**Background**

A university field-robotics team studies plant-by-plant weed control in young maize. It needs a small wheeled agricultural rover that drives itself between the rows, tells crop from weed and sprays single weeds. One is built a year.

**Goals**

- Run between rows 750 mm apart, and turn from one row into the next on a headland 1.5 m deep.
- Work at 1 m/s and move between plots at 3 m/s on level ground.
- Climb short rises of 10° and stand on 12° with the power off, both with a full load.
- Carry 1.5 l of liquid and spray at up to 2 bar.
- Work for 15 minutes at full steady draw.
- Stop within 0.5 m from 1 m/s on the level when a bystander strikes the emergency stop or the power fails.
- Be refilled and recharged without being opened.

**Constraints**

- At most 850 mm long, 600 mm wide and 600 mm high, to go into an estate car; at least 40 mm ground clearance.
- 15 kg without liquid.
- Supply from 11.1 V lithium packs, which suit the team's chargers; about 250 W steady.
- The stop control takes a push of 250 N. Anything that juts out in front takes 100 N downward.
- It carries the team's computer: 117 x 112 x 51 mm, four M4 threads on a 75 mm square, 19 V, 30 W.
- Outdoor use in mud, dust, dew and showers, with its own spray about.
- A middle-priced machine: cost matters, but less than a lost field day.
- The maker is a small prototype shop. In house or at regular suppliers it has casting, machining, moulding, welding, sheet work, printing, composites, electronics and finishing, and it buys from the usual catalogues.

## Design

## What soil and slopes ask of each wheel

I allow 18.3 kg with a full tank, or 180 N. With 165 mm tyres, each of four wheels needs:

- Level soil, rolling resistance 0.12: 180 × 0.12 × 0.0825 / 4 = 0.45 N m.
- 10° climb on soil: (31 + 21) N × 0.0825 / 4 = 1.1 N m.
- Standing on 12°: 37 N × 0.0825 / 4 = 0.77 N m.
- A 3 g bump taken by two wheels: 18.3 × 9.81 × 3 / 2 = 269 N a wheel.

## Turning inside a 750 mm row

| Choice | Taken | Rejected, and why |
|---|---|---|
| Steering | Skid steering, four driven wheels | Steered front axle: a half-turn into the next row puts the inner wheel at atan(200 / (375 − 211)) = 51°. Its tyre then reaches about 85 mm inboard of its centre, and the hull is 51 mm away |
| Motor place | High in the hull's ends, belt to the axle | In line with the axles: the motors would run through the low places of battery and tank |
| Hull | Flat sides screwed to cross bars | Welded box: heat moves the bearing and motor holes, which set the belt's centres |
| Cover | One vacuum-formed shell | Folded sheet: seams on top, where rain lies |

Skidding costs torque in proportion to wheelbase. At 200 mm, with a side friction of 0.6, a spot turn needs 0.6 × 180 × 0.1 / (4 × 0.211) × 0.0825 = 1.06 N m a wheel. At 300 mm it would need 1.6 N m. The tyres stand 35 mm apart, so there is little left to shorten. The track is 422 mm.

## Four equal drives

Each wheel has a 50 W brushed motor with a 14:1 planetary gearhead, rated 0.5 N m and 700 rpm unloaded at 12 V. A 9 mm toothed belt from 20 to 28 teeth gives 19.6:1 in all:

- Rated at the wheel: 0.5 × 1.4 × 0.96 = 0.67 N m. This covers level soil.
- Peak at the drivers' 15 A limit: 1.8 × 1.4 × 0.96 = 2.4 N m. This covers turns and climbs, for as long as the motors' thermistors allow. The full 15 A is for moments only, since each driver has a 10 A fuse.
- Speed: 500 rpm × 0.518 m = 4.3 m/s at 12 V, and 4.0 m/s at 11.1 V, unloaded.

At peak the belt's working pull is 2.4 / 0.0223 = 108 N. I estimate at most 135 N on the gearhead's shaft, whose bearings take 200 N. An idler on the belt's back takes up the slack, so the motor keeps its place over its encoder. The 12-bit encoder sees the motor pulley: 4096 × 1.4 counts a wheel turn, or 0.09 mm of travel.

A spring-applied brake on each motor holds 0.05 × 19.6 = 0.98 N m at the wheel without current.

The axle is 10 mm stainless steel on two ball bearings 30 mm apart. The bump acts 26 mm outside the outer bearing: 269 × 26 = 7.0 N m, or 71 MPa. That bearing carries 269 × 56 / 30 = 502 N. Both bearings share one bore, opened from one end, so they stay in line. A lip seal closes it.

## Keeping liquid from the electrics

A bulkhead parts the hull. Tank, pump and valve lie aft in a drained bay; the battery lies ahead of it. The power, driver and controller boards and the computer sit on a deck above. The two rear motors and their encoder boards have to share the wet bay; they sit high above its floor, and all four encoder boards, being alike, are lacquered. Filler and capped charging socket pass through the left side.

A filtered fan blows air in at the front, up through the battery's hatch, past the boards and out at the rear slope.

The nozzle hangs under the tail, its mouth about 90 mm above ground. A 110° fan covers 2 × 89 × tan 55° = 250 mm.

## Seeing the row, and being stopped

The row camera looks down 25° from the hood's front shoulder. Its axis meets the ground 1.0 m ahead of the lens. The laser scanner hangs under a visor at the nose, its window about 265 mm up, clear of the tyres. A second camera looks down through the front slope for weeds. Its axis meets the ground about 0.7 m ahead of the nozzle, which leaves 0.7 s at 1 m/s to tell weed from crop. The software for that and for steering between the rows isn't in the model yet; both have to be proved in the field.

With 100 N on the visor's edge, the section at its screws sees 100 × 85.4 / (86.5 × 3² / 6) = 66 MPa.

That load would also tip the empty rover over its front tyres, so two strap skids hang from the front slope, 50 mm above ground. They stand 132 mm to either side of the middle, where a weed camera's lens up to 120° wide misses them. Their soles rise forward and lie on the ground once the nose has dipped 20°. If one skid takes all 189 N, its front leg carries 218 N, 12.4 mm off the line of the toe: 218 × 12.4 / (24 × 3² / 6) = 75 MPa. Where a 10° rise begins, they pass 25 mm above it.

The red stop button stands on the roof. A 2 mm plate under the roof spreads the blow, and the hood's backing plates rest on hard seats beside the gasket, not on foam. One contact of the button drops the relays of both sides; the other takes the permit from the motor drivers. Either way the brakes shut.

## Pieces for a single machine

At one a year, only the hood earns a forming tool.

| Pieces | Material | Process, and what it asks |
|---|---|---|
| Side plates | aluminium 6061-T6, 4 mm | laser, bored, countersunk; flat |
| Cross bars | 6061-T6, 16 mm square | sawn, drilled, tapped |
| End panels, floor, deck, trays, deck brackets, computer and switch plates | aluminium 5052-H32, 2 mm | laser; panels, floor, trays and brackets bent, 2 mm inside radius |
| Bulkhead, hatch lid | 5052-H32, 1 mm | laser; bulkhead bent |
| Housings, hubs, pillars | 6061-T6 | turned |
| Motor plates | 6061-T6, 4 mm | laser, seat bored |
| Axles, magnet carriers | stainless steel 303 | turned; axle seats ground |
| Hood | ASA, 5 mm sheet thinning to 2.4 mm | vacuum formed; skirt leans 1.5° to leave the tool |
| Hood guides, camera saddle, filter tray | PETG | printed |
| Visor, nozzle fork, skids | 5052-H32 | laser, bent, tumbled |
| Nozzle base, holder | 6061-T6 | laser and milled; turned, milled, anodised |
| Gasket, pads, filter | foam | cut flat |
| Circuit boards | FR4 | etched, populated; encoder boards lacquered |

Motors, belts, pulleys, bearings, wheels, latches, sensors, pump, valve, tank and battery are bought.

## Leads and hoses

No cable crosses a turning joint. Power and signal leads run along the deck and drop through nylon bushings to the motors. The hood has one plugged loom and the camera's lead, with slack to lift it and unplug them. Polyurethane hoses stay below the deck.

## Building and servicing

Each side plate gets its axles, encoders, belts and motors on the bench. Six bars join the sides; floor, end panels, skids, tank and battery follow, then the equipped deck, scanner, wheels and hood. Battery and tank lift out through hatches in the deck. Four latches free the hood.

## Check against the brief

The model below doesn't yet have any lightening. Its release waits for the team's answers on mass and on the nozzle's reach, for redrawn skids and for a price.

| Target | Verdict |
|---|---|
| 850 x 600 x 600 mm | Met: 756 x 510 x 531 mm over visor, tyres and stop button |
| Clearance 40 mm | 45 mm under the floor's screw heads on round tyres; their squash with a full tank to be tested |
| Rows 750 mm, headland 1.5 m | Met for room: 120 mm each side; a spot turn sweeps 0.85 m |
| 1 m/s and 3 m/s | 4.0 m/s unloaded; loaded speed to be tested |
| Climb 10° | Short climbs only: 1.1 N m against 0.67 rated; duration to be tested |
| Stand on 12° | Met: 0.98 against 0.77 N m |
| Stop in 0.5 m | By calculation 0.19 m: 4 × 0.98 / 0.0825 = 48 N on 18.3 kg. That leaves 0.31 s for relays and brakes to act; to be tested |
| 1.5 l, 2 bar | Volume met: 106 × 146 × 101 mm inside, or 1.55 l with its rounded corners. Pressure met by calculation: the nozzle takes 0.48 l/min at 2 bar, I estimate 0.1 bar lost on the way, and the 15 W pump gives 0.6 l/min at 2.5 bar, so its bypass is set to 2.1 bar; to be tested. An 8 W pump that gives 2 bar at most would settle at about 1.5. The pump lies across the hull, 48 mm wide in the 52 mm between the tank's straps and the bottom bar. Hoses take 10 bar; joints to be tested |
| 250 W | At the limit, 2% over: 23.1 A × 11.1 V = 256 W; turns draw more for seconds |
| 15 minutes | Met: 8 Ah / 23.1 A = 21 minutes, or 17 with a fifth of the charge kept back to spare the cells |
| 15 kg dry | Missed: estimated 16.8 kg, to be weighed. Will the team take that? If not, side plates, bars and sheets must lose the excess, and their stiffness has to be worked out anew |
| 100 N in front | Visor holds: 66 MPa against the sheet's yield of at least 160; twist of the bar and deck behind it to be tested. Against a push that grows slowly, the rover holds by calculation, on its skids: with an empty tank and its mass midway between the axles, 16.8 × 9.81 × 100 / 322 = 51 N at the edge tips it forward, until the skids catch it at 20°. There the load turns it about their soles with 100 × 0.233 = 23 N m, and its weight, which I put 180 mm up, holds it with 165 × 0.209 = 34 N m. A dead load of 100 N isn't safely held: it drops 124 mm with the nose while the rover's weight rises 28 mm, which leaves 100 × 0.124 − 165 × 0.028 = 7.8 J. The 11 N m to spare on the skids are used up after 12° more, or about 1.2 J, so such a load can throw the rover over them. This stays open: before release the skids must be redrawn to catch the nose sooner or farther forward, and these sums done anew. How far the soles sink into soft soil is to be tested, and they may drag on ridges |
| 250 N on the stop | Load path is hard; the roof's give is to be tested |
| Refill and recharge closed | Met: the filler's mouth and the charging socket are outside, on the left |
| Computer | Met: on its 75 mm square, fed by a 19 V, 3 A converter |
| Mud and showers | Hood, axles and seams are sealed; the filtered inlet, rear air slots and floor drains stay open; to be tested. Scanner, proximity sensors and roof switches are listed without a protection class, which must be fixed before they are ordered |
| Cost | Not costed; parts, labour and the hood's tool must be priced before release |

The tall hood and four separate drives with brakes cost the mass, and I would keep them for the camera's view and the fail-safe stop. One fixed nozzle reaches only 250 mm of the gap at a time, so the rover must shift sideways for the rest, and about 130 mm beside each crop row stays out of reach while it drives straight. That is still open: I have to ask the team whether it will do, and if not, more nozzles with their own valves must be added. Turns on sticky soil may draw some 9 A a motor, close to the 10 A fuses, whose time curve has to be checked against the longest turn. There is no suspension; only the tyres soften bumps.

design.py (build123d, millimetres) builds the pieces and their assembly, and ends with product, the parts list, where each made piece names the folder of its shop programs. Its other words: bodies: what moves as one, the first standing still; joins: how the copies of a body hold; joints: a tree, each at 0 in the pose drawn; stops: copies that meet at the end of a range; couples: gears, screws, belts and cables; rolls: how it runs on the floor; cables: drawn only; order: each copy with the way it comes from, and how far; show: about six seconds of the product at work; along: threaded on before the wire is fixed; bends: pressed aside as the other moves; yearly: how many are made in a year; spec: the ratings, loads, sizes and flows of such a product; drives: what moves each axis; tools: tool points with their payload. Part 1 of 3:

FILE: design.py
"""Skid-steered crop-row rover. +x is the front, +y its left; the origin lies on the ground between the wheels."""

import functools
import math

from build123d import *


# ---- Hull
LENGTH, HULL_W = 650, 320
BELLY, KNEE, RIM = 47, 210, 235  # heights of the floor, the top of the slopes and the top of the sides
SLOPE = 45
SIDE_T, SHEET_T, THIN_T, BEND_R = 4, 2, 1, 2
INNER_W = HULL_W - 2 * SIDE_T
PANEL_W = INNER_W - 0.4
BELLY_HALF = LENGTH / 2 - (KNEE - BELLY)
SLOPE_L = math.hypot(KNEE - BELLY, KNEE - BELLY)
BAR, BAR_THREAD = 16, 15  # square cross bars, and the depth of the threads in their ends
TOP_BAR_Z = RIM - BAR / 2
BAR_U = (116, 214)  # middle and bottom bar, down the slope from the knee
PANEL_SCREW_Y = 132
FLOOR_LIP = 29  # lies between the panel and the bottom bar
FLOOR_DRAINS, FLOOR_DRAIN_D = ((-150, 0), (14, -120), (14, 120), (150, 0)), 6  # three in the wet bay and one in the dry
BULKHEAD_X, BULKHEAD_FLANGE = 24, 16  # parts the sprayer's wet bay from the battery, and sends the cooling air up through the hood
BULKHEAD_SCREWS = [(BULKHEAD_X + 9, y) for y in (-70, 70)]
CLEAR = {3: 3.4, 4: 4.5}  # clearance holes
SINK = 2.24  # countersink, in screw diameters
EDGE_BREAK = 0.3  # on the cut edges of side plates, end panels, floor and deck; the small pieces outside are tumbled

# ---- Wheels
AXLE_X, TRACK = 100, 422
TYRE_D, TYRE_W, LUGS, LUG_H, LUG_W, LUG_ANGLE = 165, 88, 14, 4.5, 6, 38
AXLE_Z = TYRE_D / 2
RIM_LIP, RIM_SEAT, RIM_BORE, RIM_W, SPOKES, SPOKE_W = 104, 94, 88, 84, 5, 13
HUB_AF, HUB_L, HUB_BORE_L, HUB_PIN, HUB_PASSAGE = 17, 14, 10, 4.5, 8.2  # 17 mm hexagon of 1/8 scale truck wheels
HUB_Y = 203  # the hub's inner end from the middle plane, as are the other *_Y of a drive
SOCKET_L, WEB_T = 8, 5  # the rim's hexagon socket and the web that the nut clamps

# ---- Axle and its bearings
AXLE_D, AXLE_FIT, AXLE_SLIP, COLLAR_D, AXLE_THREAD = 10, 10.004, 9.97, 13, 8  # k5 under the bearings, which pass over the seal's track untouched
BEARING_D, BEARING_W, BEARING_Y = 26, 8, (151, 181)  # ball bearing 6000-2RS, clearance C3
SEAL_D, SEAL_W = 28, 7  # lip seal 10 x 28 x 7
CLIP_GROOVE, CLIP_SLOT, CLIP_T = 27.2, 1.3, 1.2  # circlip DIN 472 26 x 1.2
HOUSING_Y, HOUSING_L, BARREL_D, FLANGE_D, FLANGE_T, FLANGE_PCD, SHOULDER_D = 148, 54, 36, 58, 8, 47, 22
AXLE_END, FLAT_L, FLAT_DEPTH, WASHER_T = 235, 9, 1, 1.6

# ---- Belt drive
MOTOR_X, MOTOR_Z, PILLAR_PITCH, ENCODER_PITCH = 190, AXLE_Z + 94, 56, 39
BELT_PITCH, BELT_W, BELT_BACK, BELT_TEETH, WHEEL_TEETH, MOTOR_TEETH = 5, 9, 1.17, 77, 28, 20  # HTD 5M
BELT_C = math.hypot(MOTOR_X - AXLE_X, MOTOR_Z - AXLE_Z)
BELT_ANGLE = math.degrees(math.atan2(MOTOR_Z - AXLE_Z, MOTOR_X - AXLE_X))
IDLER_D, IDLER_W, IDLER_STUD, IDLER_GAP, IDLER_ALONG = 28, 13, 10, 2.5, 44  # runs on the belt's back, so far from the axle toward the motor
IDLER_TIGHT, IDLER_SLACK, IDLER_SLOT, IDLER_ARM = 4, 14, 5.5, 18  # its slot takes up 2 mm more belt, or lets out 4
PULLEY_Y, PULLEY_HUB, PULLEY_FACE, PULLEY_FLANGE = 114, 8, 11, 1.5  # the wheel's pulley, whose flanges guide the belt
PULLEY_L = PULLEY_HUB + PULLEY_FACE + 2 * PULLEY_FLANGE
AXLE_SPACER_L = BEARING_Y[0] - PULLEY_Y - PULLEY_L  # between that pulley and the bearing's inner ring
MOTOR_PULLEY_Y, MOTOR_PULLEY_L, MOTOR_SET_SCREW = 123, 20, 6  # it has no flanges, so that it slides into the slack belt
MOTOR_Y, MOTOR_D, GEAR_L, CAN_L, TERMINAL_X = 116, 36, 33, 57, 15.5
BRAKE_D, BRAKE_L = 26, 16  # on the motor's rear shaft; springs close it
SHAFT_D, SHAFT_L, BOSS_D, MOTOR_PCD = 8, 20, 22, 28  # the face of a 36 mm planetary gearhead
MOTOR_PLATE, MOTOR_PLATE_T, MOTOR_SEAT, PILLAR_FIT = 70, 4, 22.1, 4.1  # close holes centre the motor on its encoder
PILLAR_D, PILLAR_THREAD, PILLAR_L = 8, 11, INNER_W / 2 - MOTOR_Y - MOTOR_PLATE_T
MAGNET_D, MAGNET_T = 6, 2.5  # magnetised across its diameter
CARRIER_D, CARRIER_HEAD, CARRIER_SLIP, MAGNET_SEAT = 12, 5.5, 7.96, 6.1  # leaves 1 mm of air before the encoder's chip
CARRIER_STEM = MOTOR_PULLEY_Y + MOTOR_PULLEY_L - MOTOR_Y - SHAFT_L  # glued in the pulley's bore, it stops on the shaft's end
ENCODER_GAP = 3  # the spacers under the encoder board

# ---- Hood
HOOD_L, HOOD_Z, SKIRT_Z, ROOF_Z = 662, 244, 333, 494
HOOD_SHEET, HOOD_WALL = 5, 2.4  # the sheet, and what it thins to
SKIRT_DRAFT = 1.5  # the skirt leans in to leave its tool
SKIRT_CORNER, SKIRT_EDGE, LEDGE_R = 16, 11, 5
DOME_L, DOME_W, DOME_END, DOME_SIDE, DOME_BROW, DOME_EDGE = 608, 280, 30, 14, 85, 45
STOP_X, STOP_HOLE = 107, 22.5  # 22 mm panel switch
BUTTON_X, BUTTON_HOLE, BUTTON_DEPTH = (4, 34, 64), 19.5, 37  # 19 mm panel switches: power, start, run
SWITCH_PLATE, SWITCH_PLATE_X = (166, 124), 67  # under the roof, it bears a blow on the stop button
CLIP_X, CLIP_Z = -188, (405, 441)  # the screws of the loom's clips
CLIP_REACH, LOOM_D, LEAD_D = 11, 7, 4  # the hood's loom and the lidar's lead
LATCH_Z, LATCH_SCREWS = 226, (-10, -20)  # the lever's pivot, and the screws from it
LEVER_PIVOT, CLAW_PIVOT = 6.5, (-26, 5)  # the claw's pivot lies past dead centre
KEEPER_W, KEEPER_H, KEEPER_T, KEEPER_LIP, KEEPER_SCREWS = 14, 28, 1.5, 7, (12.5, 23)
KEEPER_HOOK, CLAW_STRETCH = 0.8, 0.3  # the lip turns up; a shut claw is sprung so far, and pulls with 80 N
BACKING = (30, 20, 4)  # its lower edge stands on the guide's seat
GASKET_W, GASKET_T, BRIDGE_T = 10, 10, 5  # closed-cell foam; the hood's rim sinks in by three tenths of each
GASKET_LAP = 3  # gasket and deck reach so far outside the hood's rim
DECK_L, DECK_W, DECK_CORNER = HOOD_L + 2 * GASKET_LAP, HULL_W + 2 * GASKET_LAP, SKIRT_CORNER + GASKET_LAP
STEP_L, STEP_H = 32, 3.5  # the guide's step, which breaks the gasket and carries its bridge
GUIDE_W, GUIDE_H, HORN_L, HORN_LEAD, GUIDE_PLAY = 19, 28, 24, 7, 0.7
GUIDE_L = 2 * (AXLE_X - GUIDE_PLAY) - BACKING[0]  # over the horns, which fit between two backing plates
GUIDE_PITCH, GUIDE_SCREW_Y = 140, 13.5
PILOT = 2.3  # for 2.9 mm tapping screws

# ---- Sensors
SADDLE_AT, SADDLE_TILT, SADDLE_L, SADDLE_W = (218, 0, 481), 25, 68, 60
SADDLE_SCREW_ANGLE, SADDLE_SCREW_Y = 45, 10  # on the hood's brow
CAMERA_D, CAMERA_L, CAMERA_AXIS, CAMERA_SCREW = 22, 48, 14, (24, 17)
CAMERA_LEAD = (60, 410)  # y and z of its gland
VISOR_W, VISOR_T, VISOR_R, VISOR_Z, VISOR_X, VISOR_LIP = 100, 3, 3, 322, 412, 14
VISOR_SCREW_Y, VISOR_GAP = 30, 10
SKID_W, SKID_T, SKID_R = 24, 3, 8  # two straps that catch the nose when the visor is pushed down
SKID_U, SKID_SOLE = (225, 200, 136, 104), ((250, 50), (285, 61))  # ends and roots of its tabs on the front slope, and the corners of its sole in x and z
LIDAR_X, LIDAR_W, LIDAR_H, LIDAR_PITCH = 381, 50, 70, 40  # hangs under the visor
GLAND_AT, WEED_AT, FAN_AT, PROXIMITY_AT = (25, 0), (75, 0), (60, 62), ((58, -118), (58, 118))  # down the front slope and across
WEED_W, WEED_L, WEED_PITCH, WEED_LENS = 36, 26, 28, 16
FAN_W, FAN_T, FAN_PITCH, FAN_BORE, FILTER_T, VENT_W = 60, 15, 50, 57, 3, 4
FILTER_D, FILTER_TRAY_T, FILTER_PITCH = 58, 6, 76  # outside, on two thumb screws
OUTLET_AT = (165, -100)  # air slots in the rear slope

# ---- Sprayer
BASE_U, BASE_L, BASE_W, BASE_T = 88.5, 78, 70, 10  # the nozzle's base on the rear slope
BASE_SCREWS, FORK_SCREWS = ((-29, -22), (-29, 22), (11, -24), (11, 24)), ((-20, 0), (30, 0))
DRAIN_D, DRAIN_U = 4, 2
FORK_W, FORK_FROM, FORK_TO, FORK_HEEL, FORK_R, PIVOT_U, PIVOT_H = 60, -30, 38, 8, 8, 7, 29
HOLDER_D, HOLDER_L, PORT_D, PORT_PITCH, PORT_L, PORT_DRILL = 26, FORK_W - 2 * SHEET_T, 9.728, 0.907, 7, 8.8  # G1/8 pipe threads
HOLDER_THREAD, PORT_TURNS = 12, (SLOPE, 180)  # the nozzle points down, the hose tail into the hull
PORT_FLAT, PORT_FLAT_W = 11, 18  # the ports' faces, from the holder's axis
VALVE_AT, VALVE_PITCH, VALVE_PORT, VALVE_L = (172, -45), 18, 12, 54
PUMP_X, PUMP_PITCH, PUMP_AXIS, PUMP_PORTS = -128, (40, 36), 20, (-36, -20)
HOSE_D, HOSE_BORE, HOSE_HOLE, TAIL_L = 6, 4, 18, 12
HOSE_CLAMP_W, HOSE_CLAMP_AT = 5, 1.5  # behind a tail's barbs
TANK, TANK_X, TANK_OUTLET = (110, 150, 105), -40, (-38, -20)  # 1.5 litres
FILLER_X, FILLER_Z, FILLER_THREAD, FILLER_REACH, MOUTH_D, MOUTH_Z = -30, 208, 26, 32, 40, 38  # through the left side
SPIGOT_D, SPIGOT_BORE, SPIGOT_L, FILLER_HOSE_D, FILLER_CLAMP_W = 19, 15, 16, 25, 10
CHARGE_X, CHARGE_Z, CHARGE_THREAD, CHARGE_DEPTH = 62, 200, 13, 18  # the charging socket in the left side
BATTERY, BATTERY_X = (70, 170, 27), 94  # 3 cells, 8 Ah
TRAY_H, TRAY_PLAY, TRAY_PITCH, PAD_T, STRAP_Y, STRAP_W, STRAP_T = 20, 3, (44, 130), 5, 45, 20, 1.5
FLOOR_STANDOFF, DECK_STANDOFF, STANDOFF_D = 6, 8, 4.2  # self-clinching, M3
TRAY_Z = BELLY + FLOOR_STANDOFF
LOAD_Z = TRAY_Z + SHEET_T + PAD_T

# ---- Deck and boards
DECK_Z, BOARD_Z, BOARD_T, BOARD_HOLE, BOARD_CORNER = RIM + SHEET_T, RIM + DECK_STANDOFF, 1.6, 3.2, 3
DECK_SCREW_Y = (-100, 0, 100)
BRACKET_W, BRACKET_H, BRACKET_L, BRACKET_REACH = 24, 35, 20, 12  # ties a side plate to the deck, behind each latch
HATCH, WET_HATCH = (100, 184), (116, 156)  # battery and tank come out through them
LID, LID_PITCH = (126, 182), (90, 170)  # shuts the wet bay
DECK_VENT_AT = (-280, -103)  # the air's way down from the hood
BUSHING, HOSE_GROMMET = (25, 21.5, 28), (16, 12, 21)  # hole, bore and flange
GLAND_THREAD, GLAND_HOLE = 20, 20.5  # M20 split glands; a USB plug passes the hole
DRIVE_WAY, SUPPLY_WAY, SENSOR_WAY = (160, 100), (-275, 100), (285, -95)  # bushings in the deck
PC, PC_X, PC_FOOT, PC_PITCH, PC_PORT_Z = (112, 117, 51), 236, 6, 75, 35  # VESA 75
PC_PLATE, PC_PLATE_PITCH, PC_Z = (136, 92), (124, 66), DECK_Z + SHEET_T  # comes off from above
PC_USB_Y, PC_JACK_Y, PLUG_L = (-44, -22, 0, 22), 44, 22
CONVERTER, CONVERTER_AT, CONVERTER_PITCH = (43, 58, 21), (282, 104), 70
TIE_X, TIE_Y, TIE_W, TIE_T, TIE_H = (-55, 10), (95, 135), 3.6, 1.2, 5.8  # hold the cables beside the hatches
DRIVER_AT, POWER_X, CONTROLLER_X = (215, 100), -254, -155
# Boards: length, width, screw holes, and each connector's kind, middle and turn.
ENCODER = (46, 46, [(x * ENCODER_PITCH / 2, y * ENCODER_PITCH / 2) for x in (-1, 1) for y in (-1, 1)], {"J1": ("GH6", 0, 18, 180)})
DRIVER = (64, 50, [(x, y) for x in (-28, 28) for y in (-21, 21)],
          {"J1": ("XT30", -25, 0, 270), "J2": ("Sabre", 23, 0, 90), "J3": ("XH7", 0, 20, 0), "J4": ("XH4", 15, -20, 0)})
POWER = (104, 136, [(x, y) for x in (-47, 47) for y in (-63, 0, 63)],
         {"J1": ("XT60", -34, 0, 0), "J2": ("XT30", 33, -32, 180), "J3": ("XT30", 33, -16, 180), "J4": ("XT30", 33, 16, 180), "J5": ("XT30", 33, 32, 180),
          "J6": ("DB15", -18, -59, 0), "J7": ("XH12", 20, 61, 0), "J8": ("VH2", 33, 0, 180),
          "J9": ("XH2", -34, 60, 0), "J10": ("XH2", -34, 49, 0), "J11": ("PH2", 40, 48, 0)})
CONTROLLER = (76, 120, [(x, y) for x in (-33, 33) for y in (-55, 0, 55)],
              {"J1": ("XH12", -11, 33, 0), "J2": ("XH7", -14, -53, 0), "J3": ("XH7", 14, -53, 0), "J4": ("XH7", 14, 53, 0), "J5": ("XH7", -14, 53, 0),
               "J6": ("XH6", -14, -43, 0), "J7": ("XH6", 14, -43, 0), "J8": ("XH6", 14, 43, 0), "J9": ("XH6", -14, 43, 0),
               "J10": ("XH3", 14, -33, 0), "J11": ("XH3", 14, 33, 0), "J12": ("USB", 24, 16, 90)})
# Connectors: length, width, the socket's height, and the height with the plug in. Plugs that would do harm if swapped are of different kinds.
XH_POLES = (2, 3, 4, 6, 7, 12)
CONNECTORS = {"XT60": (15.5, 8.1, 14, 24), "XT30": (10.2, 5.2, 10, 20), "Sabre": (21, 11, 13, 24), "DB15": (39.2, 12.5, 6, 40), "VH2": (7.9, 8.5, 10, 17),
              "PH2": (5.9, 4.5, 6, 8), "USB": (14, 11, 16, 38), "GH6": (10.8, 5, 4.2, 4.2), **{f"XH{n}": (2.5 * n + 2.4, 5.8, 7, 10) for n in XH_POLES}}
# Their thickest soldered pins: hole, pitch along and across, count along and across.
PINS = {"XT60": (4.5, 7.2, 0, 2, 1), "XT30": (1.8, 5, 0, 2, 1), "Sabre": (1.78, 7.49, 3.18, 2, 2), "DB15": (3.2, 33.3, 0, 2, 1), "VH2": (1.7, 3.96, 0, 2, 1),
        "PH2": (0.75, 2, 0, 2, 1), "USB": (2.3, 12.04, 0, 2, 1), **{f"XH{n}": (0.95, 2.5, 0, n, 1) for n in XH_POLES}}
FUSES_AT = ((-36, -21), (-36, 21))  # each main fuse's holder has a peg in its middle

UP, DOWN = (Align.CENTER, Align.CENTER, Align.MIN), (Align.CENTER, Align.CENTER, Align.MAX)


def sin(degrees):
    return math.sin(math.radians(degrees))


def cos(degrees):
    return math.cos(math.radians(degrees))


def tan(degrees):
    return math.tan(math.radians(degrees))


def square(pitch, x=0, y=0, across=None):
    """Four points about (x, y)."""
    return [(x + i * pitch / 2, y + j * (across or pitch) / 2) for i in (-1, 1) for j in (-1, 1)]


def spot(frame, x=0, y=0, z=0):
    """That point of a frame."""
    return tuple(round(v, 3) for v in (frame * Pos(x, y, z)).position)


def way(frame, x=0, y=0, z=1):
    """That direction of a frame."""
    return [round(v, 4) for v in (frame * Pos(x, y, z)).position - frame.position]


# ---- Frames. On a side, x runs along the hull, y up and z outward; on a slope, x runs down it and z outward.
FLIP, ABOUT = Rot(0, 180, 0), Rot(0, 0, 180)
RIGHT, LEFT = (Plane((0, 0, 0), x_dir=(-s, 0, 0), z_dir=(0, s, 0)).location for s in (-1, 1))
SIDES = (RIGHT, LEFT)
CORNERS = [(side, end) for side in SIDES for end in (-1, 1)]  # rear right, front right, front left, rear left
ENDS = (Location(), ABOUT)  # front, rear
FRONT = Plane((LENGTH / 2, 0, KNEE), x_dir=(-cos(SLOPE), 0, -sin(SLOPE)), z_dir=(sin(SLOPE), 0, -cos(SLOPE))).location
REAR = ABOUT * FRONT
NOSE = Plane((LENGTH / 2, 0, TOP_BAR_Z), x_dir=(0, 0, -1), z_dir=(1, 0, 0)).location
BARS = [NOSE * Pos(0, 0, -SHEET_T - BAR / 2), FRONT * Pos(BAR_U[0], 0, -SHEET_T - BAR / 2), FRONT * Pos(BAR_U[1], 0, -2 * SHEET_T - BAR / 2)]
BAR_ENDS = [side * Pos(0, 0, INNER_W / 2) for side in SIDES]
PANEL_SCREWS = [face * Pos(u, y) for face, u in ((NOSE, 0), (FRONT, BAR_U[0]), (FRONT, BAR_U[1])) for y in (-PANEL_SCREW_Y, PANEL_SCREW_Y)]
VISOR_SCREWS = [NOSE * Pos(0, y) for y in (-VISOR_SCREW_Y, VISOR_SCREW_Y)]
KEEPERS = [side * Pos(end * AXLE_X, HOOD_Z, HULL_W / 2) * Rot(-SKIRT_DRAFT, 0, 0) for side, end in CORNERS]
CLIPS = [RIGHT * Pos(CLIP_X, z, DOME_W / 2 - (z - SKIRT_Z) * tan(DOME_SIDE)) * Rot(-DOME_SIDE, 0, 0) for z in CLIP_Z]
BROW = Pos(DOME_L / 2 - (ROOF_Z - SKIRT_Z) * tan(DOME_END) - DOME_BROW * tan((90 - DOME_END) / 2), 0, ROOF_Z - DOME_BROW)
SADDLE = Pos(SADDLE_AT) * Rot(0, SADDLE_TILT, 0)
SADDLE_SCREWS = [BROW * Rot(0, SADDLE_SCREW_ANGLE, 0) * Pos(0, y, DOME_BROW) for y in (-SADDLE_SCREW_Y, SADDLE_SCREW_Y)]
LEAD_WAY = Pos(DOME_L / 2 - (CAMERA_LEAD[1] - SKIRT_Z) * tan(DOME_END), *CAMERA_LEAD) * Rot(0, 90 - DOME_END, 0)
FILLER_AT, CHARGE_AT = (-FILLER_X, FILLER_Z), (-CHARGE_X, CHARGE_Z)  # on the left side, x runs aft
DRIVERS = [Pos(x * DRIVER_AT[0], y * DRIVER_AT[1], BOARD_Z) * Rot(0, 0, 90 + 90 * x) for x, y in ((-1, -1), (1, -1), (1, 1), (-1, 1))]
DECK_BOARDS = [*((place, DRIVER) for place in DRIVERS), (Pos(POWER_X, 0, BOARD_Z), POWER), (Pos(CONTROLLER_X, 0, BOARD_Z), CONTROLLER)]

# ---- Hole patterns
PILLAR_HOLES = [p for end in (-1, 1) for p in square(PILLAR_PITCH, end * MOTOR_X, MOTOR_Z)]
ENCODER_HOLES = [p for end in (-1, 1) for p in square(ENCODER_PITCH, end * MOTOR_X, MOTOR_Z)]
FLANGE_HOLES = square(FLANGE_PCD * cos(45))
HOUSING_HOLES = [(end * AXLE_X + x, AXLE_Z + y) for end in (-1, 1) for x, y in FLANGE_HOLES]  # behind the wheels
BAR_HOLES = [(end * bar.position.X, bar.position.Z) for end in (1, -1) for bar in BARS]
LATCH_HOLES = [(end * AXLE_X, LATCH_Z + y) for end in (-1, 1) for y in LATCH_SCREWS]
MOTOR_HOLES = square(MOTOR_PCD * cos(45))
TRAY_HOLES = square(TRAY_PITCH[0], across=TRAY_PITCH[1])
PUMP_HOLES = square(PUMP_PITCH[0], across=PUMP_PITCH[1])
FLOOR_HOLES = [(x + dx, y) for dx, holes in ((BATTERY_X, TRAY_HOLES), (TANK_X, TRAY_HOLES), (PUMP_X, PUMP_HOLES)) for x, y in holes]
BOARD_HOLES = [tuple((place * Pos(x, y)).position)[:2] for place, board in DECK_BOARDS for x, y in board[2]]
DECK_HOLES = [(end * BARS[0].position.X, y) for end in (1, -1) for y in DECK_SCREW_Y]
BRACKET_HOLES = square(2 * AXLE_X, across=INNER_W - 2 * BRACKET_REACH)
GUIDE_HOLES = square(GUIDE_PITCH, across=HULL_W - 2 * GUIDE_SCREW_Y)
PC_PLATE_HOLES = square(PC_PLATE_PITCH[0], PC_X, across=PC_PLATE_PITCH[1])
LID_HOLES = square(LID_PITCH[0], TANK_X, across=LID_PITCH[1])
FILTER_HOLES = [(FAN_AT[0] + s * FILTER_PITCH / 2, FAN_AT[1]) for s in (-1, 1)]
CONVERTER_HOLES = [(CONVERTER_AT[0], CONVERTER_AT[1] + s * CONVERTER_PITCH / 2) for s in (-1, 1)]
DECK_NUT_HOLES = PC_PLATE_HOLES + CONVERTER_HOLES + LID_HOLES
DECK_WAYS = [*square(2 * DRIVE_WAY[0], across=2 * DRIVE_WAY[1]), SUPPLY_WAY, SENSOR_WAY]
VALVE_HOLES = [(VALVE_AT[0], VALVE_AT[1] + s * VALVE_PITCH / 2) for s in (-1, 1)]


def lathe_section(*points):
    """Half the section of a round piece, from (radius, z) points."""
    with BuildSketch(Plane.XZ) as section:
        Polygon(*points, align=None)
    return section.sketch


def bent_section(points, thickness=SHEET_T, radius=BEND_R, plane=Plane.XZ):
    """The section of a strip; the points follow its outer face, turning left."""
    with BuildSketch(plane) as section:
        with BuildLine():
            FilletPolyline(*points, radius=radius + thickness)
            offset(amount=thickness, side=Side.LEFT)
        make_face()
    return section.sketch


# ================================================================ Hull

def make_side_plate():
    with BuildPart() as plate:
        with BuildSketch() as outline:
            Polygon((-BELLY_HALF, BELLY), (BELLY_HALF, BELLY), (LENGTH / 2, KNEE), (LENGTH / 2, RIM), (-LENGTH / 2, RIM), (-LENGTH / 2, KNEE), align=None)
            fillet(outline.vertices(), 2)
        extrude(amount=-SIDE_T)
        with Locations((-AXLE_X, AXLE_Z), (AXLE_X, AXLE_Z)):
            Hole(BARREL_D / 2)
        for d, holes in ((4, BAR_HOLES + PILLAR_HOLES + HOUSING_HOLES), (3, ENCODER_HOLES)):
            with Locations(*holes):
                CounterSinkHole(CLEAR[d] / 2, SINK * d / 2, counter_sink_angle=90)
        with Locations(*LATCH_HOLES):
            Hole(CLEAR[3] / 2)
    return plate.part


def make_left_side_plate():
    with BuildPart() as plate:
        add(make_side_plate())
        for at, d in ((FILLER_AT, FILLER_THREAD), (CHARGE_AT, CHARGE_THREAD)):
            with Locations(at):
                Hole(d / 2 + 0.15)
    return plate.part


def make_slope_bar():
    with BuildPart() as bar:
        Box(BAR, INNER_W, BAR)
        with Locations(*BAR_ENDS):
            Hole(2, BAR_THREAD)  # M4, for the side plates
        with Locations((0, -PANEL_SCREW_Y), (0, PANEL_SCREW_Y)):
            Hole(2)  # M4, for the panel
    return bar.part


def make_top_bar():
    with BuildPart() as bar:
        add(make_slope_bar())
        with Locations((0, -VISOR_SCREW_Y), (0, VISOR_SCREW_Y)):
            Hole(2)  # M4
        with Locations(*[Pos(0, y) * Rot(0, 90, 0) for y in DECK_SCREW_Y]):
            Hole(2)  # M4, for the deck
    return bar.part


def end_panel():
    """What both end panels share, lying as the front one."""
    with BuildPart() as panel:
        foot = (FRONT * Pos(SLOPE_L - 1, 0)).position
        extrude(bent_section([(foot.X, foot.Z), (LENGTH / 2, KNEE), (LENGTH / 2, RIM - 0.3)]), amount=PANEL_W / 2, both=True)
        with Locations(*PANEL_SCREWS):
            Hole(CLEAR[4] / 2, SHEET_T)
    return panel.part


def make_front_panel():
    with BuildPart() as panel:
        add(end_panel())
        with Locations(*VISOR_SCREWS):
            Hole(CLEAR[4] / 2, SHEET_T)
        with BuildSketch(Plane(FRONT)):
            for d, holes in ((GLAND_HOLE, [GLAND_AT]), (18.3, PROXIMITY_AT), (WEED_LENS + 0.5, [WEED_AT]),
                             (CLEAR[3], square(WEED_PITCH, *WEED_AT)), (CLEAR[4], square(FAN_PITCH, *FAN_AT)), (STANDOFF_D, FILTER_HOLES)):
                with Locations(*holes):
                    Circle(d / 2)
            for k in range(-3, 4):  # the fan's grille
                with Locations((FAN_AT[0] + k * (VENT_W + 3), FAN_AT[1])):
                    SlotOverall(round(math.sqrt((FAN_BORE - 3) ** 2 - (2 * k * (VENT_W + 3)) ** 2)), VENT_W, rotation=90)
        extrude(amount=-SHEET_T, mode=Mode.SUBTRACT)
    return panel.part


def make_rear_panel():
    with BuildPart() as panel:
        add(end_panel())
        with BuildSketch(Plane(FRONT)):
            for d, holes in ((HOSE_GROMMET[0], [(BASE_U + PIVOT_U, 0)]), (CLEAR[4], [(BASE_U + u, v) for u, v in BASE_SCREWS] + VALVE_HOLES)):
                with Locations(*holes):
                    Circle(d / 2)
            with Locations(OUTLET_AT):
                with GridLocations(VENT_W + 3, 0, 7, 1):
                    SlotOverall(44, VENT_W, rotation=90)
        extrude(amount=-SHEET_T, mode=Mode.SUBTRACT)
    return panel.part


def make_floor():
    heel = BELLY_HALF - SHEET_T / sin(SLOPE)
    tip = (heel + FLOOR_LIP * cos(SLOPE), BELLY + FLOOR_LIP * sin(SLOPE))
    with BuildPart() as floor:
        extrude(bent_section([(-tip[0], tip[1]), (-heel, BELLY), (heel, BELLY), tip]), amount=PANEL_W / 2, both=True)
        with Locations(*[end * screw for end in ENDS for screw in PANEL_SCREWS[-2:]]):
            Hole(CLEAR[4] / 2, 2 * SHEET_T)
        with Locations(*FLOOR_HOLES):
            Hole(STANDOFF_D / 2)
        with Locations(*BULKHEAD_SCREWS):
            Hole(CLEAR[3] / 2)
        with Locations(*FLOOR_DRAINS):
            Hole(FLOOR_DRAIN_D / 2)
    return floor.part


def make_bulkhead():
    """Its flanges point into the dry bay; all four edges are bedded in sealant."""
    tip, foot = BULKHEAD_X + BULKHEAD_FLANGE, BELLY + SHEET_T
    with BuildPart() as wall:
        extrude(bent_section([(tip, RIM), (BULKHEAD_X, RIM), (BULKHEAD_X, foot), (tip, foot)], THIN_T, THIN_T), amount=PANEL_W / 2, both=True)
        with Locations(*BULKHEAD_SCREWS):
            Hole(STANDOFF_D / 2)
    return wall.part


def make_deck():
    with BuildPart() as deck:
        with BuildSketch():
            RectangleRounded(DECK_L, DECK_W, DECK_CORNER)
            for x, hatch in ((BATTERY_X, HATCH), (TANK_X, WET_HATCH)):
                with Locations((x, 0)):
                    RectangleRounded(*hatch, 6, mode=Mode.SUBTRACT)
            for d, holes in ((BUSHING[0], DECK_WAYS), (STANDOFF_D, BOARD_HOLES + DECK_NUT_HOLES), (CLEAR[4], DECK_HOLES),
                             (CLEAR[3], GUIDE_HOLES + BRACKET_HOLES + BULKHEAD_SCREWS), (9, square(PC_PITCH, PC_X))):  # the last clear the heads of the computer's screws
                with Locations(*holes):
                    Circle(d / 2, mode=Mode.SUBTRACT)
            with Locations(*[(x, s * y) for x in TIE_X for s in (-1, 1) for y in (TIE_Y[0] - 1.5, TIE_Y[1] + 1.5)]):
                SlotOverall(TIE_W + 4, 3, mode=Mode.SUBTRACT)
            with Locations(DECK_VENT_AT):
                with GridLocations(VENT_W + 3, 0, 7, 1):
                    SlotOverall(56, VENT_W, rotation=90, mode=Mode.SUBTRACT)
        extrude(amount=SHEET_T)
    return deck.part


def make_hatch_lid():
    with BuildPart() as lid:
        with BuildSketch():
            RectangleRounded(*LID, 6)
            with GridLocations(*LID_PITCH, 2, 2):
                Circle(CLEAR[3] / 2, mode=Mode.SUBTRACT)
        extrude(amount=THIN_T)
    return lid.part


def make_deck_bracket():
    with BuildPart() as bracket:
        extrude(bent_section([(0, -BRACKET_L), (0, 0), (-BRACKET_H, 0)], plane=Plane.YZ), amount=BRACKET_W / 2, both=True)
        fillet([e for e in bracket.edges().filter_by(GeomType.LINE) if abs(e.length - SHEET_T) < 0.01 and min(e.center().Y, e.center().Z) < -10], 3)
        with Locations(*[(0, LATCH_Z + y - RIM) for y in LATCH_SCREWS]):
            Hole(CLEAR[3] / 2)
        with Locations(Pos(0, 0, -BRACKET_REACH) * Rot(-90, 0, 0)):
            Hole(STANDOFF_D / 2)
    return bracket.part


def make_computer_plate():
    with BuildPart() as plate:
        with BuildSketch():
            RectangleRounded(*PC_PLATE, 5)
            RectangleRounded(PC_PITCH - 15, PC_PITCH - 15, 5, mode=Mode.SUBTRACT)
            for d, holes in ((4, square(PC_PITCH)), (3, square(PC_PLATE_PITCH[0], across=PC_PLATE_PITCH[1]))):
                with Locations(*holes):
                    Circle(CLEAR[d] / 2, mode=Mode.SUBTRACT)
        extrude(amount=SHEET_T)
    return plate.part


def tray(load):
    """A pan with four flanges for a load of that length and width."""
    length, width = (size + 2 * (TRAY_PLAY + SHEET_T) for size in load[:2])
    notch = BEND_R + SHEET_T + 1
    with BuildPart() as pan:
        Box(length, width, TRAY_H, align=UP)
        fillet(pan.edges().group_by(Axis.Z)[0], BEND_R + SHEET_T)
        offset(amount=-SHEET_T, openings=pan.faces().sort_by(Axis.Z)[-1])
        with Locations(*square(length, across=width)):
            Box(2 * notch, 2 * notch, TRAY_H, align=UP, mode=Mode.SUBTRACT)  # the corners stay open
        with Locations(*TRAY_HOLES):
            Hole(CLEAR[3] / 2)
    return pan.part


def pad(load):
    """Foam under a load; it keeps the load off the heads of the tray's screws."""
    with BuildPart() as foam:
        with BuildSketch():
            RectangleRounded(*load[:2], 4)
            with Locations(*TRAY_HOLES):
                Circle(4, mode=Mode.SUBTRACT)
        extrude(amount=PAD_T)
    return foam.part


def make_battery_tray():
    return tray(BATTERY)


def make_tank_tray():
    return tray(TANK)


def make_battery_pad():
    return pad(BATTERY)


def make_tank_pad():
    return pad(TANK)


def make_fan_filter():
    with BuildPart() as mat:
        Cylinder(FILTER_D / 2, FILTER_T, align=UP)  # open-cell foam
    return mat.part


def make_filter_tray():
    """Holds the filter on the outside of the fan's grille; the heads of the fan's screws place it."""
    with BuildPart() as frame:
        with BuildSketch():
            RectangleRounded(FAN_W + 3, FAN_W + 3, 4)
            SlotCenterToCenter(FILTER_PITCH, 14)
            Circle(FAN_BORE / 2 - 1, mode=Mode.SUBTRACT)
            Circle(10)
            with PolarLocations(0, 4, angular_range=180):
                Rectangle(FAN_BORE, 2.4)
            with GridLocations(FILTER_PITCH, 0, 2, 1):
                Circle(CLEAR[3] / 2, mode=Mode.SUBTRACT)
        extrude(amount=FILTER_TRAY_T)
        with Locations((0, 0, FILTER_TRAY_T)):
            Cylinder(FILTER_D / 2, FILTER_T, align=DOWN, mode=Mode.SUBTRACT)
            with Locations(*square(FAN_PITCH)):
                Cylinder(4.2, FILTER_T, align=DOWN, mode=Mode.SUBTRACT)
    return frame.part


# ================================================================ Drive

CLIP_AT = BEARING_Y[1] + BEARING_W - HOUSING_Y  # from the housing's inner face
SEAL_AT = HOUSING_L - SEAL_W - 0.5
HOUSING_OUTSIDE = [(FLANGE_D / 2 - 0.5, 0), (FLANGE_D / 2, 0.5), (FLANGE_D / 2, FLANGE_T - 0.5), (FLANGE_D / 2 - 0.5, FLANGE_T),
                   (BARREL_D / 2 - 0.02, FLANGE_T), (BARREL_D / 2 - 0.02, HOUSING_L - 1), (BARREL_D / 2 - 1.02, HOUSING_L)]
HOUSING_INSIDE = [(SEAL_D / 2 + 0.4, HOUSING_L), (SEAL_D / 2, HOUSING_L - 1), (SEAL_D / 2, SEAL_AT), (BEARING_D / 2 + 0.4, SEAL_AT), (BEARING_D / 2, SEAL_AT - 0.7),
                  (BEARING_D / 2, BEARING_Y[0] - HOUSING_Y), (SHOULDER_D / 2, BEARING_Y[0] - HOUSING_Y), (SHOULDER_D / 2, 0)]


def make_bearing_housing():
    with BuildPart() as housing:
        revolve(lathe_section(*HOUSING_OUTSIDE, *HOUSING_INSIDE), Axis.Z)
        with Locations((0, 0, CLIP_AT)):
            Cylinder(CLIP_GROOVE / 2, CLIP_SLOT, align=UP, mode=Mode.SUBTRACT)
        with Locations(*FLANGE_HOLES):
            Hole(2)  # M4
    return housing.part


# Along the axle from its inner end: the two bearing seats, the end of the seal's track, the hub's pin and shoulder, and the tip.
SEAT_FROM, COLLAR_FROM, COLLAR_TO, SEAT_TO, TRACK_TO, PIN_AT, SHOULDER_AT, AXLE_L = (y - PULLEY_Y for y in (
    BEARING_Y[0] - 1, BEARING_Y[0] + BEARING_W, BEARING_Y[1], BEARING_Y[1] + BEARING_W + 1, HUB_Y - 1, HUB_Y + HUB_PIN, HUB_Y + HUB_BORE_L, AXLE_END))
RELIEF_D, RELIEF_L, PIN_D = 6.4, 2.5, 3


def make_axle():
    slip, fit, collar, thread = AXLE_SLIP / 2, AXLE_FIT / 2, COLLAR_D / 2, AXLE_THREAD / 2
    with BuildPart() as axle:
        revolve(lathe_section((0, 0), (slip - 0.5, 0), (slip, 0.5), (slip, SEAT_FROM), (fit, SEAT_FROM), (fit, COLLAR_FROM), (collar, COLLAR_FROM),
                              (collar, COLLAR_TO), (fit, COLLAR_TO), (fit, SEAT_TO), (slip, SEAT_TO), (slip, SHOULDER_AT - 0.8), (slip - 0.3, SHOULDER_AT),
                              (RELIEF_D / 2, SHOULDER_AT), (RELIEF_D / 2, SHOULDER_AT + RELIEF_L), (thread, SHOULDER_AT + RELIEF_L),
                              (thread, AXLE_L - 0.8), (thread - 0.8, AXLE_L), (0, AXLE_L)), Axis.Z)
        with Locations((AXLE_D / 2 - FLAT_DEPTH + 1, 0)):
            Box(2, AXLE_D, FLAT_L, align=UP, mode=Mode.SUBTRACT)  # for the pulley's set screw
        with Locations(Pos(0, 0, PIN_AT) * Rot(90, 0, 0)):
            Hole(PIN_D / 2)
    return axle.part


def make_hex_hub():
    with BuildPart() as hub:
        with BuildSketch():
            RegularPolygon(HUB_AF / 2, 6, major_radius=False)
        extrude(amount=HUB_L)
        revolve(lathe_section((0, 0), (AXLE_D / 2 + 0.4, 0), (AXLE_D / 2, 0.4), (AXLE_D / 2, HUB_BORE_L),
                              (HUB_PASSAGE / 2, HUB_BORE_L), (HUB_PASSAGE / 2, HUB_L), (0, HUB_L)), Axis.Z, mode=Mode.SUBTRACT)
        revolve(lathe_section((HUB_AF / 2 + 0.2, HUB_L), (HUB_AF / 2 + 2.2, HUB_L - 2), (HUB_AF / 2 + 2.2, HUB_L)), Axis.Z, mode=Mode.SUBTRACT)  # leads into the rim
        with Locations(Pos(0, 0, HUB_PIN) * Rot(90, 0, 0)):
            Hole(PIN_D / 2)
    return hub.part


def pitch_radius(teeth):
    return teeth * BELT_PITCH / (2 * math.pi)


def belt_path(idler_y):
    """The pitch line, clockwise from the wheel's pulley, with x toward the motor. For each wheel: its middle, its radius (negative for the idler),
    the heading at which the belt meets it, the length that it wraps, and the straight run that follows."""
    wheels = [(Vector(0, 0), pitch_radius(WHEEL_TEETH)), (Vector(IDLER_ALONG, idler_y), -IDLER_D / 2 - BELT_BACK), (Vector(BELT_C, 0), pitch_radius(MOTOR_TEETH))]
    runs = [(math.atan2((b - a).Y, (b - a).X) + math.asin((q - r) / (b - a).length), math.sqrt((b - a).length ** 2 - (q - r) ** 2))
            for (a, r), (b, q) in zip(wheels, wheels[1:] + wheels[:1])]
    return [(middle, r, runs[k - 1][0], abs(r) * (math.copysign(1, r) * (runs[k - 1][0] - runs[k][0]) % math.tau), runs[k][1]) for k, (middle, r) in enumerate(wheels)]


def idler_offset():
    """Where the idler stands when the belt is taut."""
    tight, slack = 0, IDLER_D
    while slack - tight > 1e-6:
        y = (tight + slack) / 2
        tight, slack = (y, slack) if sum(wrap + run for *_, wrap, run in belt_path(y)) > BELT_TEETH * BELT_PITCH else (tight, y)
    return slack


IDLER_Y = idler_offset()
BELT_PATH = belt_path(IDLER_Y)
ALONG_BELT = Rot(0, 0, BELT_ANGLE) * Pos(-BELT_C, 0)  # the belt's frame, from the motor's


def make_motor_plate():
    """Its arm carries the idler; turned over, it fits the other end of the side."""
    slot = IDLER_TIGHT + IDLER_SLACK
    middle, half = IDLER_Y - IDLER_TIGHT + slot / 2, MOTOR_PLATE / 2
    arm = [spot(ALONG_BELT, IDLER_ALONG - IDLER_ARM / 2, middle + s * (slot + IDLER_ARM) / 2)[:2] for s in (1, -1)]
    with BuildPart() as plate:
        with BuildSketch() as outline:
            Polygon((-half, -half), (half, -half), (half, half), (-half, half), *arm, align=None)
            fillet(outline.vertices(), half - PILLAR_PITCH / 2)
            with Locations(ALONG_BELT * Pos(IDLER_ALONG, middle)):
                SlotCenterToCenter(slot, IDLER_SLOT, rotation=90, mode=Mode.SUBTRACT)
        extrude(amount=MOTOR_PLATE_T)
        Hole(MOTOR_SEAT / 2)
        for d, holes in ((CLEAR[3], MOTOR_HOLES), (PILLAR_FIT, square(PILLAR_PITCH))):
            with Locations(*holes):
                Hole(d / 2)
    return plate.part


def make_pillar():
    with BuildPart() as pillar:
        Cylinder(PILLAR_D / 2, PILLAR_L, align=UP)
        chamfer(pillar.edges().filter_by(GeomType.CIRCLE), 0.5)
        Hole(1.65)
        with Locations(FLIP, Pos(0, 0, PILLAR_L)):
            Hole(2, PILLAR_THREAD)  # M4
    return pillar.part


def make_magnet_carrier():
    """A plug in the motor pulley's bore. It bears no load; its stem sets the pulley and the magnet from the shaft's end."""
    slip, head = CARRIER_SLIP / 2, CARRIER_D / 2
    with BuildPart() as carrier:
        revolve(lathe_section((0, -CARRIER_STEM), (slip - 0.4, -CARRIER_STEM), (slip, 0.4 - CARRIER_STEM), (slip, 0), (head, 0),
                              (head, CARRIER_HEAD - 0.5), (head - 0.5, CARRIER_HEAD), (0, CARRIER_HEAD)), Axis.Z)
        with Locations((0, 0, CARRIER_HEAD)):
            Hole(MAGNET_SEAT / 2, MAGNET_T)
    return carrier.part


def board(layout, pegs=()):
    length, width, holes, sockets = layout
    with BuildPart() as bare:
        with BuildSketch():
            RectangleRounded(length, width, BOARD_CORNER)
            with Locations(*holes):
                Circle(BOARD_HOLE / 2, mode=Mode.SUBTRACT)
            for (hole, *grid), x, y, turn in [*((PINS[kind], *at) for kind, *at in sockets.values() if kind in PINS), *(((2.4, 0, 0, 1, 1), *at, 0) for at in pegs)]:
                with Locations(Location((x, y), turn)):
                    with GridLocations(*grid):
                        Circle(hole / 2, mode=Mode.SUBTRACT)
        extrude(amount=BOARD_T)
    return bare.part


def make_encoder_board():
    return board(ENCODER)


def make_driver_board():
    return board(DRIVER)


def make_power_board():
    return board(POWER, FUSES_AT)


def make_controller_board():
    return board(CONTROLLER)


# ================================================================ Hood

@functools.cache
def hood_body(inset):
    """The hood as a solid, that far inside its outer face."""
    def trapezium(base, lean):
        low, high = SKIRT_Z - 20, ROOF_Z - inset
        wide, narrow = (base / 2 - inset / cos(lean) - (z - SKIRT_Z) * tan(lean) for z in (low, high))
        return (-wide, low), (wide, low), (narrow, high), (-narrow, high)

    with BuildPart() as dome:
        with BuildSketch(Plane.XZ) as side:
            Polygon(*trapezium(DOME_L, DOME_END), align=None)
            fillet(side.vertices().group_by(Axis.Y)[-1], DOME_BROW - inset)
        extrude(amount=DOME_W, both=True)
        with BuildSketch(Plane.YZ):
            Polygon(*trapezium(DOME_W, DOME_SIDE), align=None)
        extrude(amount=DOME_L, both=True, mode=Mode.INTERSECT)
        fillet([e for e in dome.edges() if abs(e.center().Y) > 1 and e.center().Z > SKIRT_Z], DOME_EDGE - inset)
        split(bisect_by=Plane.XY.offset(SKIRT_Z - inset))
    with BuildPart() as body:
        with BuildSketch(Plane.XY.offset(HOOD_Z)):
            RectangleRounded(HOOD_L - 2 * inset, HULL_W - 2 * inset, SKIRT_CORNER - inset)
        extrude(amount=SKIRT_Z - inset - HOOD_Z, taper=SKIRT_DRAFT)
        fillet(body.edges().group_by(Axis.Z)[-1], SKIRT_EDGE - inset)
        add(dome.part)
        ledge = body.faces().filter_by(Plane.XY).sort_by(Axis.Z)[1]
        fillet(ledge.inner_wires()[0].edges(), LEDGE_R + inset)
    return body.part


HOOD_HOLES = [(STOP_HOLE, [Pos(STOP_X, 0, ROOF_Z)]), (BUTTON_HOLE, [Pos(x, 0, ROOF_Z) for x in BUTTON_X]), (GLAND_HOLE, [LEAD_WAY]),
              (CLEAR[3], [keeper * Pos(0, y) for keeper in KEEPERS for y in KEEPER_SCREWS] + SADDLE_SCREWS), (CLEAR[4], CLIPS)]


def make_hood():
    with BuildPart() as hood:
        add(hood_body(0))
        add(hood_body(HOOD_WALL), mode=Mode.SUBTRACT)
        for d, holes in HOOD_HOLES:
            with Locations(*holes):
                Cylinder(d / 2, 4 * HOOD_WALL, mode=Mode.SUBTRACT)
    return hood.part


def make_switch_plate():
    with BuildPart() as plate:
        with BuildSketch():
            with Locations((SWITCH_PLATE_X, 0)):
                RectangleRounded(*SWITCH_PLATE, 10)
            for d, x in ((STOP_HOLE, STOP_X), *((BUTTON_HOLE, x) for x in BUTTON_X)):
                with Locations((x, 0)):
                    Circle(d / 2, mode=Mode.SUBTRACT)
        extrude(amount=-SHEET_T)
    return plate.part


def make_gasket():
    """Half the ring; its ends butt on the guides' steps and the bridges, and are sealed to them."""
    with BuildPart() as gasket:
        with BuildSketch():
            RectangleRounded(DECK_L, DECK_W, DECK_CORNER)
            RectangleRounded(DECK_L - 2 * GASKET_W, DECK_W - 2 * GASKET_W, DECK_CORNER - GASKET_W, mode=Mode.SUBTRACT)
            split(bisect_by=Plane.YZ.offset(STEP_L / 2))
        extrude(amount=GASKET_T)
    return gasket.part


def make_gasket_bridge():
    with BuildPart() as strip:
        Box(STEP_L, GASKET_W, BRIDGE_T, align=UP)
    return strip.part


SEAT_H = (KEEPERS[0] * Pos(0, (sum(KEEPER_SCREWS) - BACKING[1]) / 2, -HOOD_WALL - BACKING[2])).position.Z - DECK_Z  # up to the backing plates


def make_hood_guide():
    """The horns reach over the gasket and place the hood: across by its wall, lengthwise by the keepers' backing plates.
    The latches draw those plates down on the seats at both ends, so that a blow on the roof can't slacken them."""
    bar, horn, over = GASKET_LAP - GASKET_W - 0.3, -HOOD_WALL - GUIDE_PLAY - 0.3, GASKET_T + 1
    with BuildPart() as guide:
        with BuildSketch(Plane.YZ):
            Polygon((-GUIDE_W, 0), (bar, 0), (bar, over), (horn, over), (horn, GUIDE_H - HORN_LEAD), (horn - 4, GUIDE_H), (-GUIDE_W, GUIDE_H), align=None)
        extrude(amount=AXLE_X + BACKING[0] / 2, both=True)
        with BuildSketch(Plane.XZ):
            with Locations((0, over)):
                Rectangle(GUIDE_L - 2 * HORN_L, GUIDE_H, align=(Align.CENTER, Align.MIN))
            for s in (-1, 1):
                end = GUIDE_L / 2 + 2 * BACKING[0]
                seat = [(GUIDE_L / 2, SEAT_H), (end, SEAT_H), (end, GUIDE_H), (GUIDE_L / 2 - 4, GUIDE_H), (GUIDE_L / 2, GUIDE_H - HORN_LEAD)]
                Polygon(*[(s * x, z) for x, z in seat[::s]], align=None)
        extrude(amount=GUIDE_W, mode=Mode.SUBTRACT)
        with Locations((0, (GASKET_LAP - GUIDE_W) / 2)):
            Box(STEP_L, GUIDE_W + GASKET_LAP, STEP_H, align=UP)
        with Locations((-AXLE_X, -GUIDE_W), (AXLE_X, -GUIDE_W)):
            Box(8, 14, GUIDE_H, align=UP, mode=Mode.SUBTRACT)  # for the deck brackets' screws
        with Locations(*[Pos(x, -GUIDE_SCREW_Y) * FLIP for x in (-GUIDE_PITCH / 2, GUIDE_PITCH / 2)]):
            Hole(PILOT / 2, 10)
    return guide.part


def make_keeper_backing():
    with BuildPart() as plate:
        with BuildSketch():
            with Locations((0, sum(KEEPER_SCREWS) / 2)):
                RectangleRounded(*BACKING[:2], 3)
        extrude(amount=-BACKING[2])
        with Locations(*[(0, y) for y in KEEPER_SCREWS]):
            Hole(1.5)  # M3
    return plate.part


def make_camera_saddle():
    with BuildPart() as saddle:
        with BuildSketch():
            RectangleRounded(SADDLE_L, SADDLE_W, 8)
        extrude(amount=-30)
        chamfer(saddle.edges().group_by(Axis.Z)[-1], 1)
        with Locations(SADDLE.inverse()):
            add(hood_body(0), mode=Mode.SUBTRACT)  # fits the hood's brow
        with Locations(*[(CAMERA_SCREW[0], s * CAMERA_SCREW[1]) for s in (-1, 1)]):
            Hole(PILOT / 2, 8)
        with Locations(*[SADDLE.inverse() * screw for screw in SADDLE_SCREWS]):
            Cylinder(PILOT / 2, 16, mode=Mode.SUBTRACT)
    return saddle.part


# ================================================================ Lidar and nozzle mounts

def make_visor():
    back = LENGTH / 2 + VISOR_GAP
    with BuildPart() as visor:
        path = [(VISOR_X + VISOR_LIP * cos(45), VISOR_Z - VISOR_LIP * sin(45)), (VISOR_X, VISOR_Z), (back, VISOR_Z), (back, TOP_BAR_Z - 10)]
        extrude(bent_section(path, VISOR_T, VISOR_R), amount=VISOR_W / 2, both=True)
        fillet([e for e in visor.edges() if abs(e.length - VISOR_T) < 0.01 and e.center().X > VISOR_X], 5)
        with Locations(*[(x, y, VISOR_Z) for x, y in square(LIDAR_PITCH, LIDAR_X)]):
            Hole(CLEAR[3] / 2, VISOR_T)
        with Locations(*[screw * Pos(0, 0, VISOR_GAP + VISOR_T) for screw in (*VISOR_SCREWS, NOSE * Pos(0, CLIP_REACH))]):
            Hole(CLEAR[4] / 2, VISOR_T)
    return visor.part

def make_visor_spacer():
    with BuildPart() as spacer:
        with BuildSketch():
            RectangleRounded(BAR - 1, VISOR_W, 3)
        extrude(amount=VISOR_GAP)
        with Locations((0, -VISOR_SCREW_Y), (0, VISOR_SCREW_Y)):
            Hole(CLEAR[4] / 2)
        with Locations((0, CLIP_REACH)):
            Hole(2)  # M4, for the clip of the lidar's lead
    return spacer.part


def make_nose_skid():
    """A strap under two of the front panel's screws; its sole lies on the ground when the nose has dipped 20 degrees."""
    low, heel, root, top = (spot(FRONT, u, 0, SKID_T)[::2] for u in SKID_U)
    with BuildPart() as skid:
        extrude(bent_section([low, heel, *SKID_SOLE, root, top], SKID_T, SKID_R), amount=SKID_W / 2, both=True)
        with Locations(*[FRONT * Pos(u, 0, SKID_T) for u in BAR_U]):
            Hole(CLEAR[4] / 2, SKID_T)
    return skid.part


DRAIN = Pos(DRAIN_U, BASE_W / 2, BASE_T / 2 + 1) * Rot(-90, 0, 0)
GROMMET_RECESS = (HOSE_GROMMET[2] + 2, 2.5)  # in the back of the nozzle base


def make_nozzle_base():
    with BuildPart() as base:
        with BuildSketch():
            RectangleRounded(BASE_L, BASE_W, 4)
        extrude(amount=BASE_T)
        with Locations(Pos(PIVOT_U, 0) * FLIP):
            CounterBoreHole(HOSE_HOLE / 2, GROMMET_RECESS[0] / 2, GROMMET_RECESS[1])
        with Locations(*BASE_SCREWS, *FORK_SCREWS):
            Hole(2)  # M4
        with Locations(DRAIN):
            Hole(DRAIN_D / 2, BASE_W / 2)  # drains the hose's way
    return base.part


def make_nozzle_fork():
    tangents = []
    for x, way in ((FORK_TO, 1), (FORK_FROM, -1)):
        dx, dz = x - PIVOT_U, FORK_HEEL - PIVOT_H
        a = math.atan2(dz, dx) + way * math.acos(FORK_R / math.hypot(dx, dz))
        tangents.append((PIVOT_U + FORK_R * math.cos(a), PIVOT_H + FORK_R * math.sin(a)))
    with BuildPart() as fork:
        section = bent_section([(-FORK_W / 2, PIVOT_H + FORK_R), (-FORK_W / 2, 0), (FORK_W / 2, 0), (FORK_W / 2, PIVOT_H + FORK_R)], plane=Plane.YZ)
        extrude(section, amount=BASE_L, both=True)
        with BuildSketch(Plane.XZ):  # the cheeks
            with BuildLine():
                Polyline(tangents[1], (FORK_FROM, FORK_HEEL), (FORK_FROM, 0), (FORK_TO, 0), (FORK_TO, FORK_HEEL), tangents[0])
                RadiusArc(*tangents, -FORK_R)
            make_face()
            with Locations((PIVOT_U, PIVOT_H)):
                Circle(CLEAR[4] / 2, mode=Mode.SUBTRACT)
        extrude(amount=FORK_W, both=True, mode=Mode.INTERSECT)
        for d, holes in ((HOSE_HOLE, [(PIVOT_U, 0)]), (CLEAR[4], FORK_SCREWS)):
            with Locations(*holes):
                Hole(d / 2)
    return fork.part


PORTS = [Rot(0, turn, 0) * Pos(0, 0, PORT_FLAT) for turn in PORT_TURNS]


def make_nozzle_holder():
    with BuildPart() as holder:
        Cylinder(HOLDER_D / 2, HOLDER_L, rotation=(90, 0, 0))
        chamfer(holder.edges().filter_by(GeomType.CIRCLE), 1)
        with Locations(Plane.XZ.offset(HOLDER_L / 2), Plane.ZX.offset(HOLDER_L / 2)):
            Hole(2, HOLDER_THREAD)  # M4
        with Locations(*PORTS):
            Box(HOLDER_D, PORT_FLAT_W, 5, align=UP, mode=Mode.SUBTRACT)
            CounterBoreHole(PORT_DRILL / 2, PORT_D / 2, PORT_L + 1, PORT_FLAT + 2)
    return holder.part


# ================================================================ Bought: wheels

def tyre_section(inset=0):
    """Half the section of the tyre's carcass, that far inside its outer face."""
    crown, side = TYRE_D / 2 - LUG_H - inset, TYRE_W / 2 - inset
    bead, shoulder, flank = (RIM_LIP / 2 + inset, RIM_W / 2 - 3 - inset), (crown - 3.5, side - 9), (64, side)
    with BuildSketch(Plane.XZ) as section:
        with BuildLine():
            ThreePointArc((shoulder[0], -shoulder[1]), (crown, 0), shoulder)
            for s in (-1, 1):
                RadiusArc((shoulder[0], s * shoulder[1]), (flank[0], s * flank[1]), -s * (12 - inset))
                RadiusArc((flank[0], s * flank[1]), (bead[0], s * bead[1]), -s * 24)
            Polyline((bead[0], -bead[1]), (RIM_SEAT / 2, -bead[1]), (RIM_SEAT / 2, bead[1]), bead)
        make_face()
    return section.sketch


def make_tyre():
    """Chevron tread: two rows of slanted lugs, half a pitch apart."""
    crown, side, root = TYRE_D / 2, TYRE_W / 2 - 1.5, TYRE_D / 2 - 16
    lean = (side + 4) * tan(LUG_ANGLE) / 2
    with BuildPart() as lugs:
        for s in (-1, 1):
            with BuildSketch(*[Rot(0, 0, (k + s / 4) * 360 / LUGS) * Plane.YZ.offset(RIM_LIP / 2).location for k in range(LUGS)]):
                corners = [(-lean - LUG_W / 2, -3 * s), (LUG_W / 2 - lean, -3 * s), (lean + LUG_W / 2, (side + 1) * s), (lean - LUG_W / 2, (side + 1) * s)]
                Polygon(*corners[::s], align=None)
            extrude(amount=crown - RIM_LIP / 2 + 1)
    with BuildPart() as tyre:
        with BuildSketch(Plane.XZ):  # over the lugs
            with BuildLine():
                ThreePointArc((crown - 3.5, 7 - side), (crown, 0), (crown - 3.5, side - 7))
                for s in (-1, 1):
                    RadiusArc((crown - 3.5, s * (side - 7)), (root + 5, s * side), -9 * s)
                Polyline((root + 5, side), (root, side), (root, -side), (root + 5, -side))
            make_face()
        revolve(axis=Axis.Z)
        add(lugs.part, mode=Mode.INTERSECT)
        revolve(tyre_section(), Axis.Z)
        revolve(tyre_section(inset=3), Axis.Z, mode=Mode.SUBTRACT)
    return tyre.part


def make_tyre_insert():
    with BuildPart() as foam:
        revolve(tyre_section(inset=3), Axis.Z)
    return foam.part


def make_rim():
    half, seat = RIM_W / 2, HUB_Y + HUB_L - TRACK / 2
    face, bore = seat + WEB_T, RIM_BORE / 2
    with BuildPart() as spokes:
        revolve(lathe_section((0, seat - SOCKET_L), (14, seat - SOCKET_L), (bore + 1, half - 22), (bore + 1, half - 12),
                              (16, face + 3), (12, face + 3), (11, face), (0, face)), Axis.Z)
        with BuildSketch() as windows:
            Circle(bore - 3)
            Circle(16, mode=Mode.SUBTRACT)
            with PolarLocations(bore / 2, SPOKES):
                Rectangle(bore, SPOKE_W, mode=Mode.SUBTRACT)
            fillet(windows.vertices(), 2.5)
        extrude(amount=half, both=True, mode=Mode.SUBTRACT)
        dish = math.degrees(math.atan2(half - 15 - face, bore - 15))
        with BuildSketch(*[Plane(Rot(0, 0, k * 360 / SPOKES) * Pos(16, 0, face + 3) * Rot(0, -dish, 0) * Pos(15, 0, 1)) for k in range(SPOKES)]):
            SlotOverall(24, 5)  # a groove along each spoke
        extrude(amount=-3.5, mode=Mode.SUBTRACT)
    with BuildPart() as rim:
        flange = [(bore, half - 6), (bore + 3, half), (RIM_LIP / 2 - 1, half), (RIM_LIP / 2, half - 1), (RIM_LIP / 2, half - 3), (RIM_SEAT / 2, half - 3)]
        revolve(lathe_section(*flange, *[(r, -z) for r, z in reversed(flange)]), Axis.Z)
        add(spokes.part)
        with BuildSketch(Plane.XY.offset(seat)):
            RegularPolygon(HUB_AF / 2 + 0.05, 6, major_radius=False)
        extrude(amount=-SOCKET_L, mode=Mode.SUBTRACT)
        Hole(AXLE_THREAD / 2 + 0.1)
    return rim.part
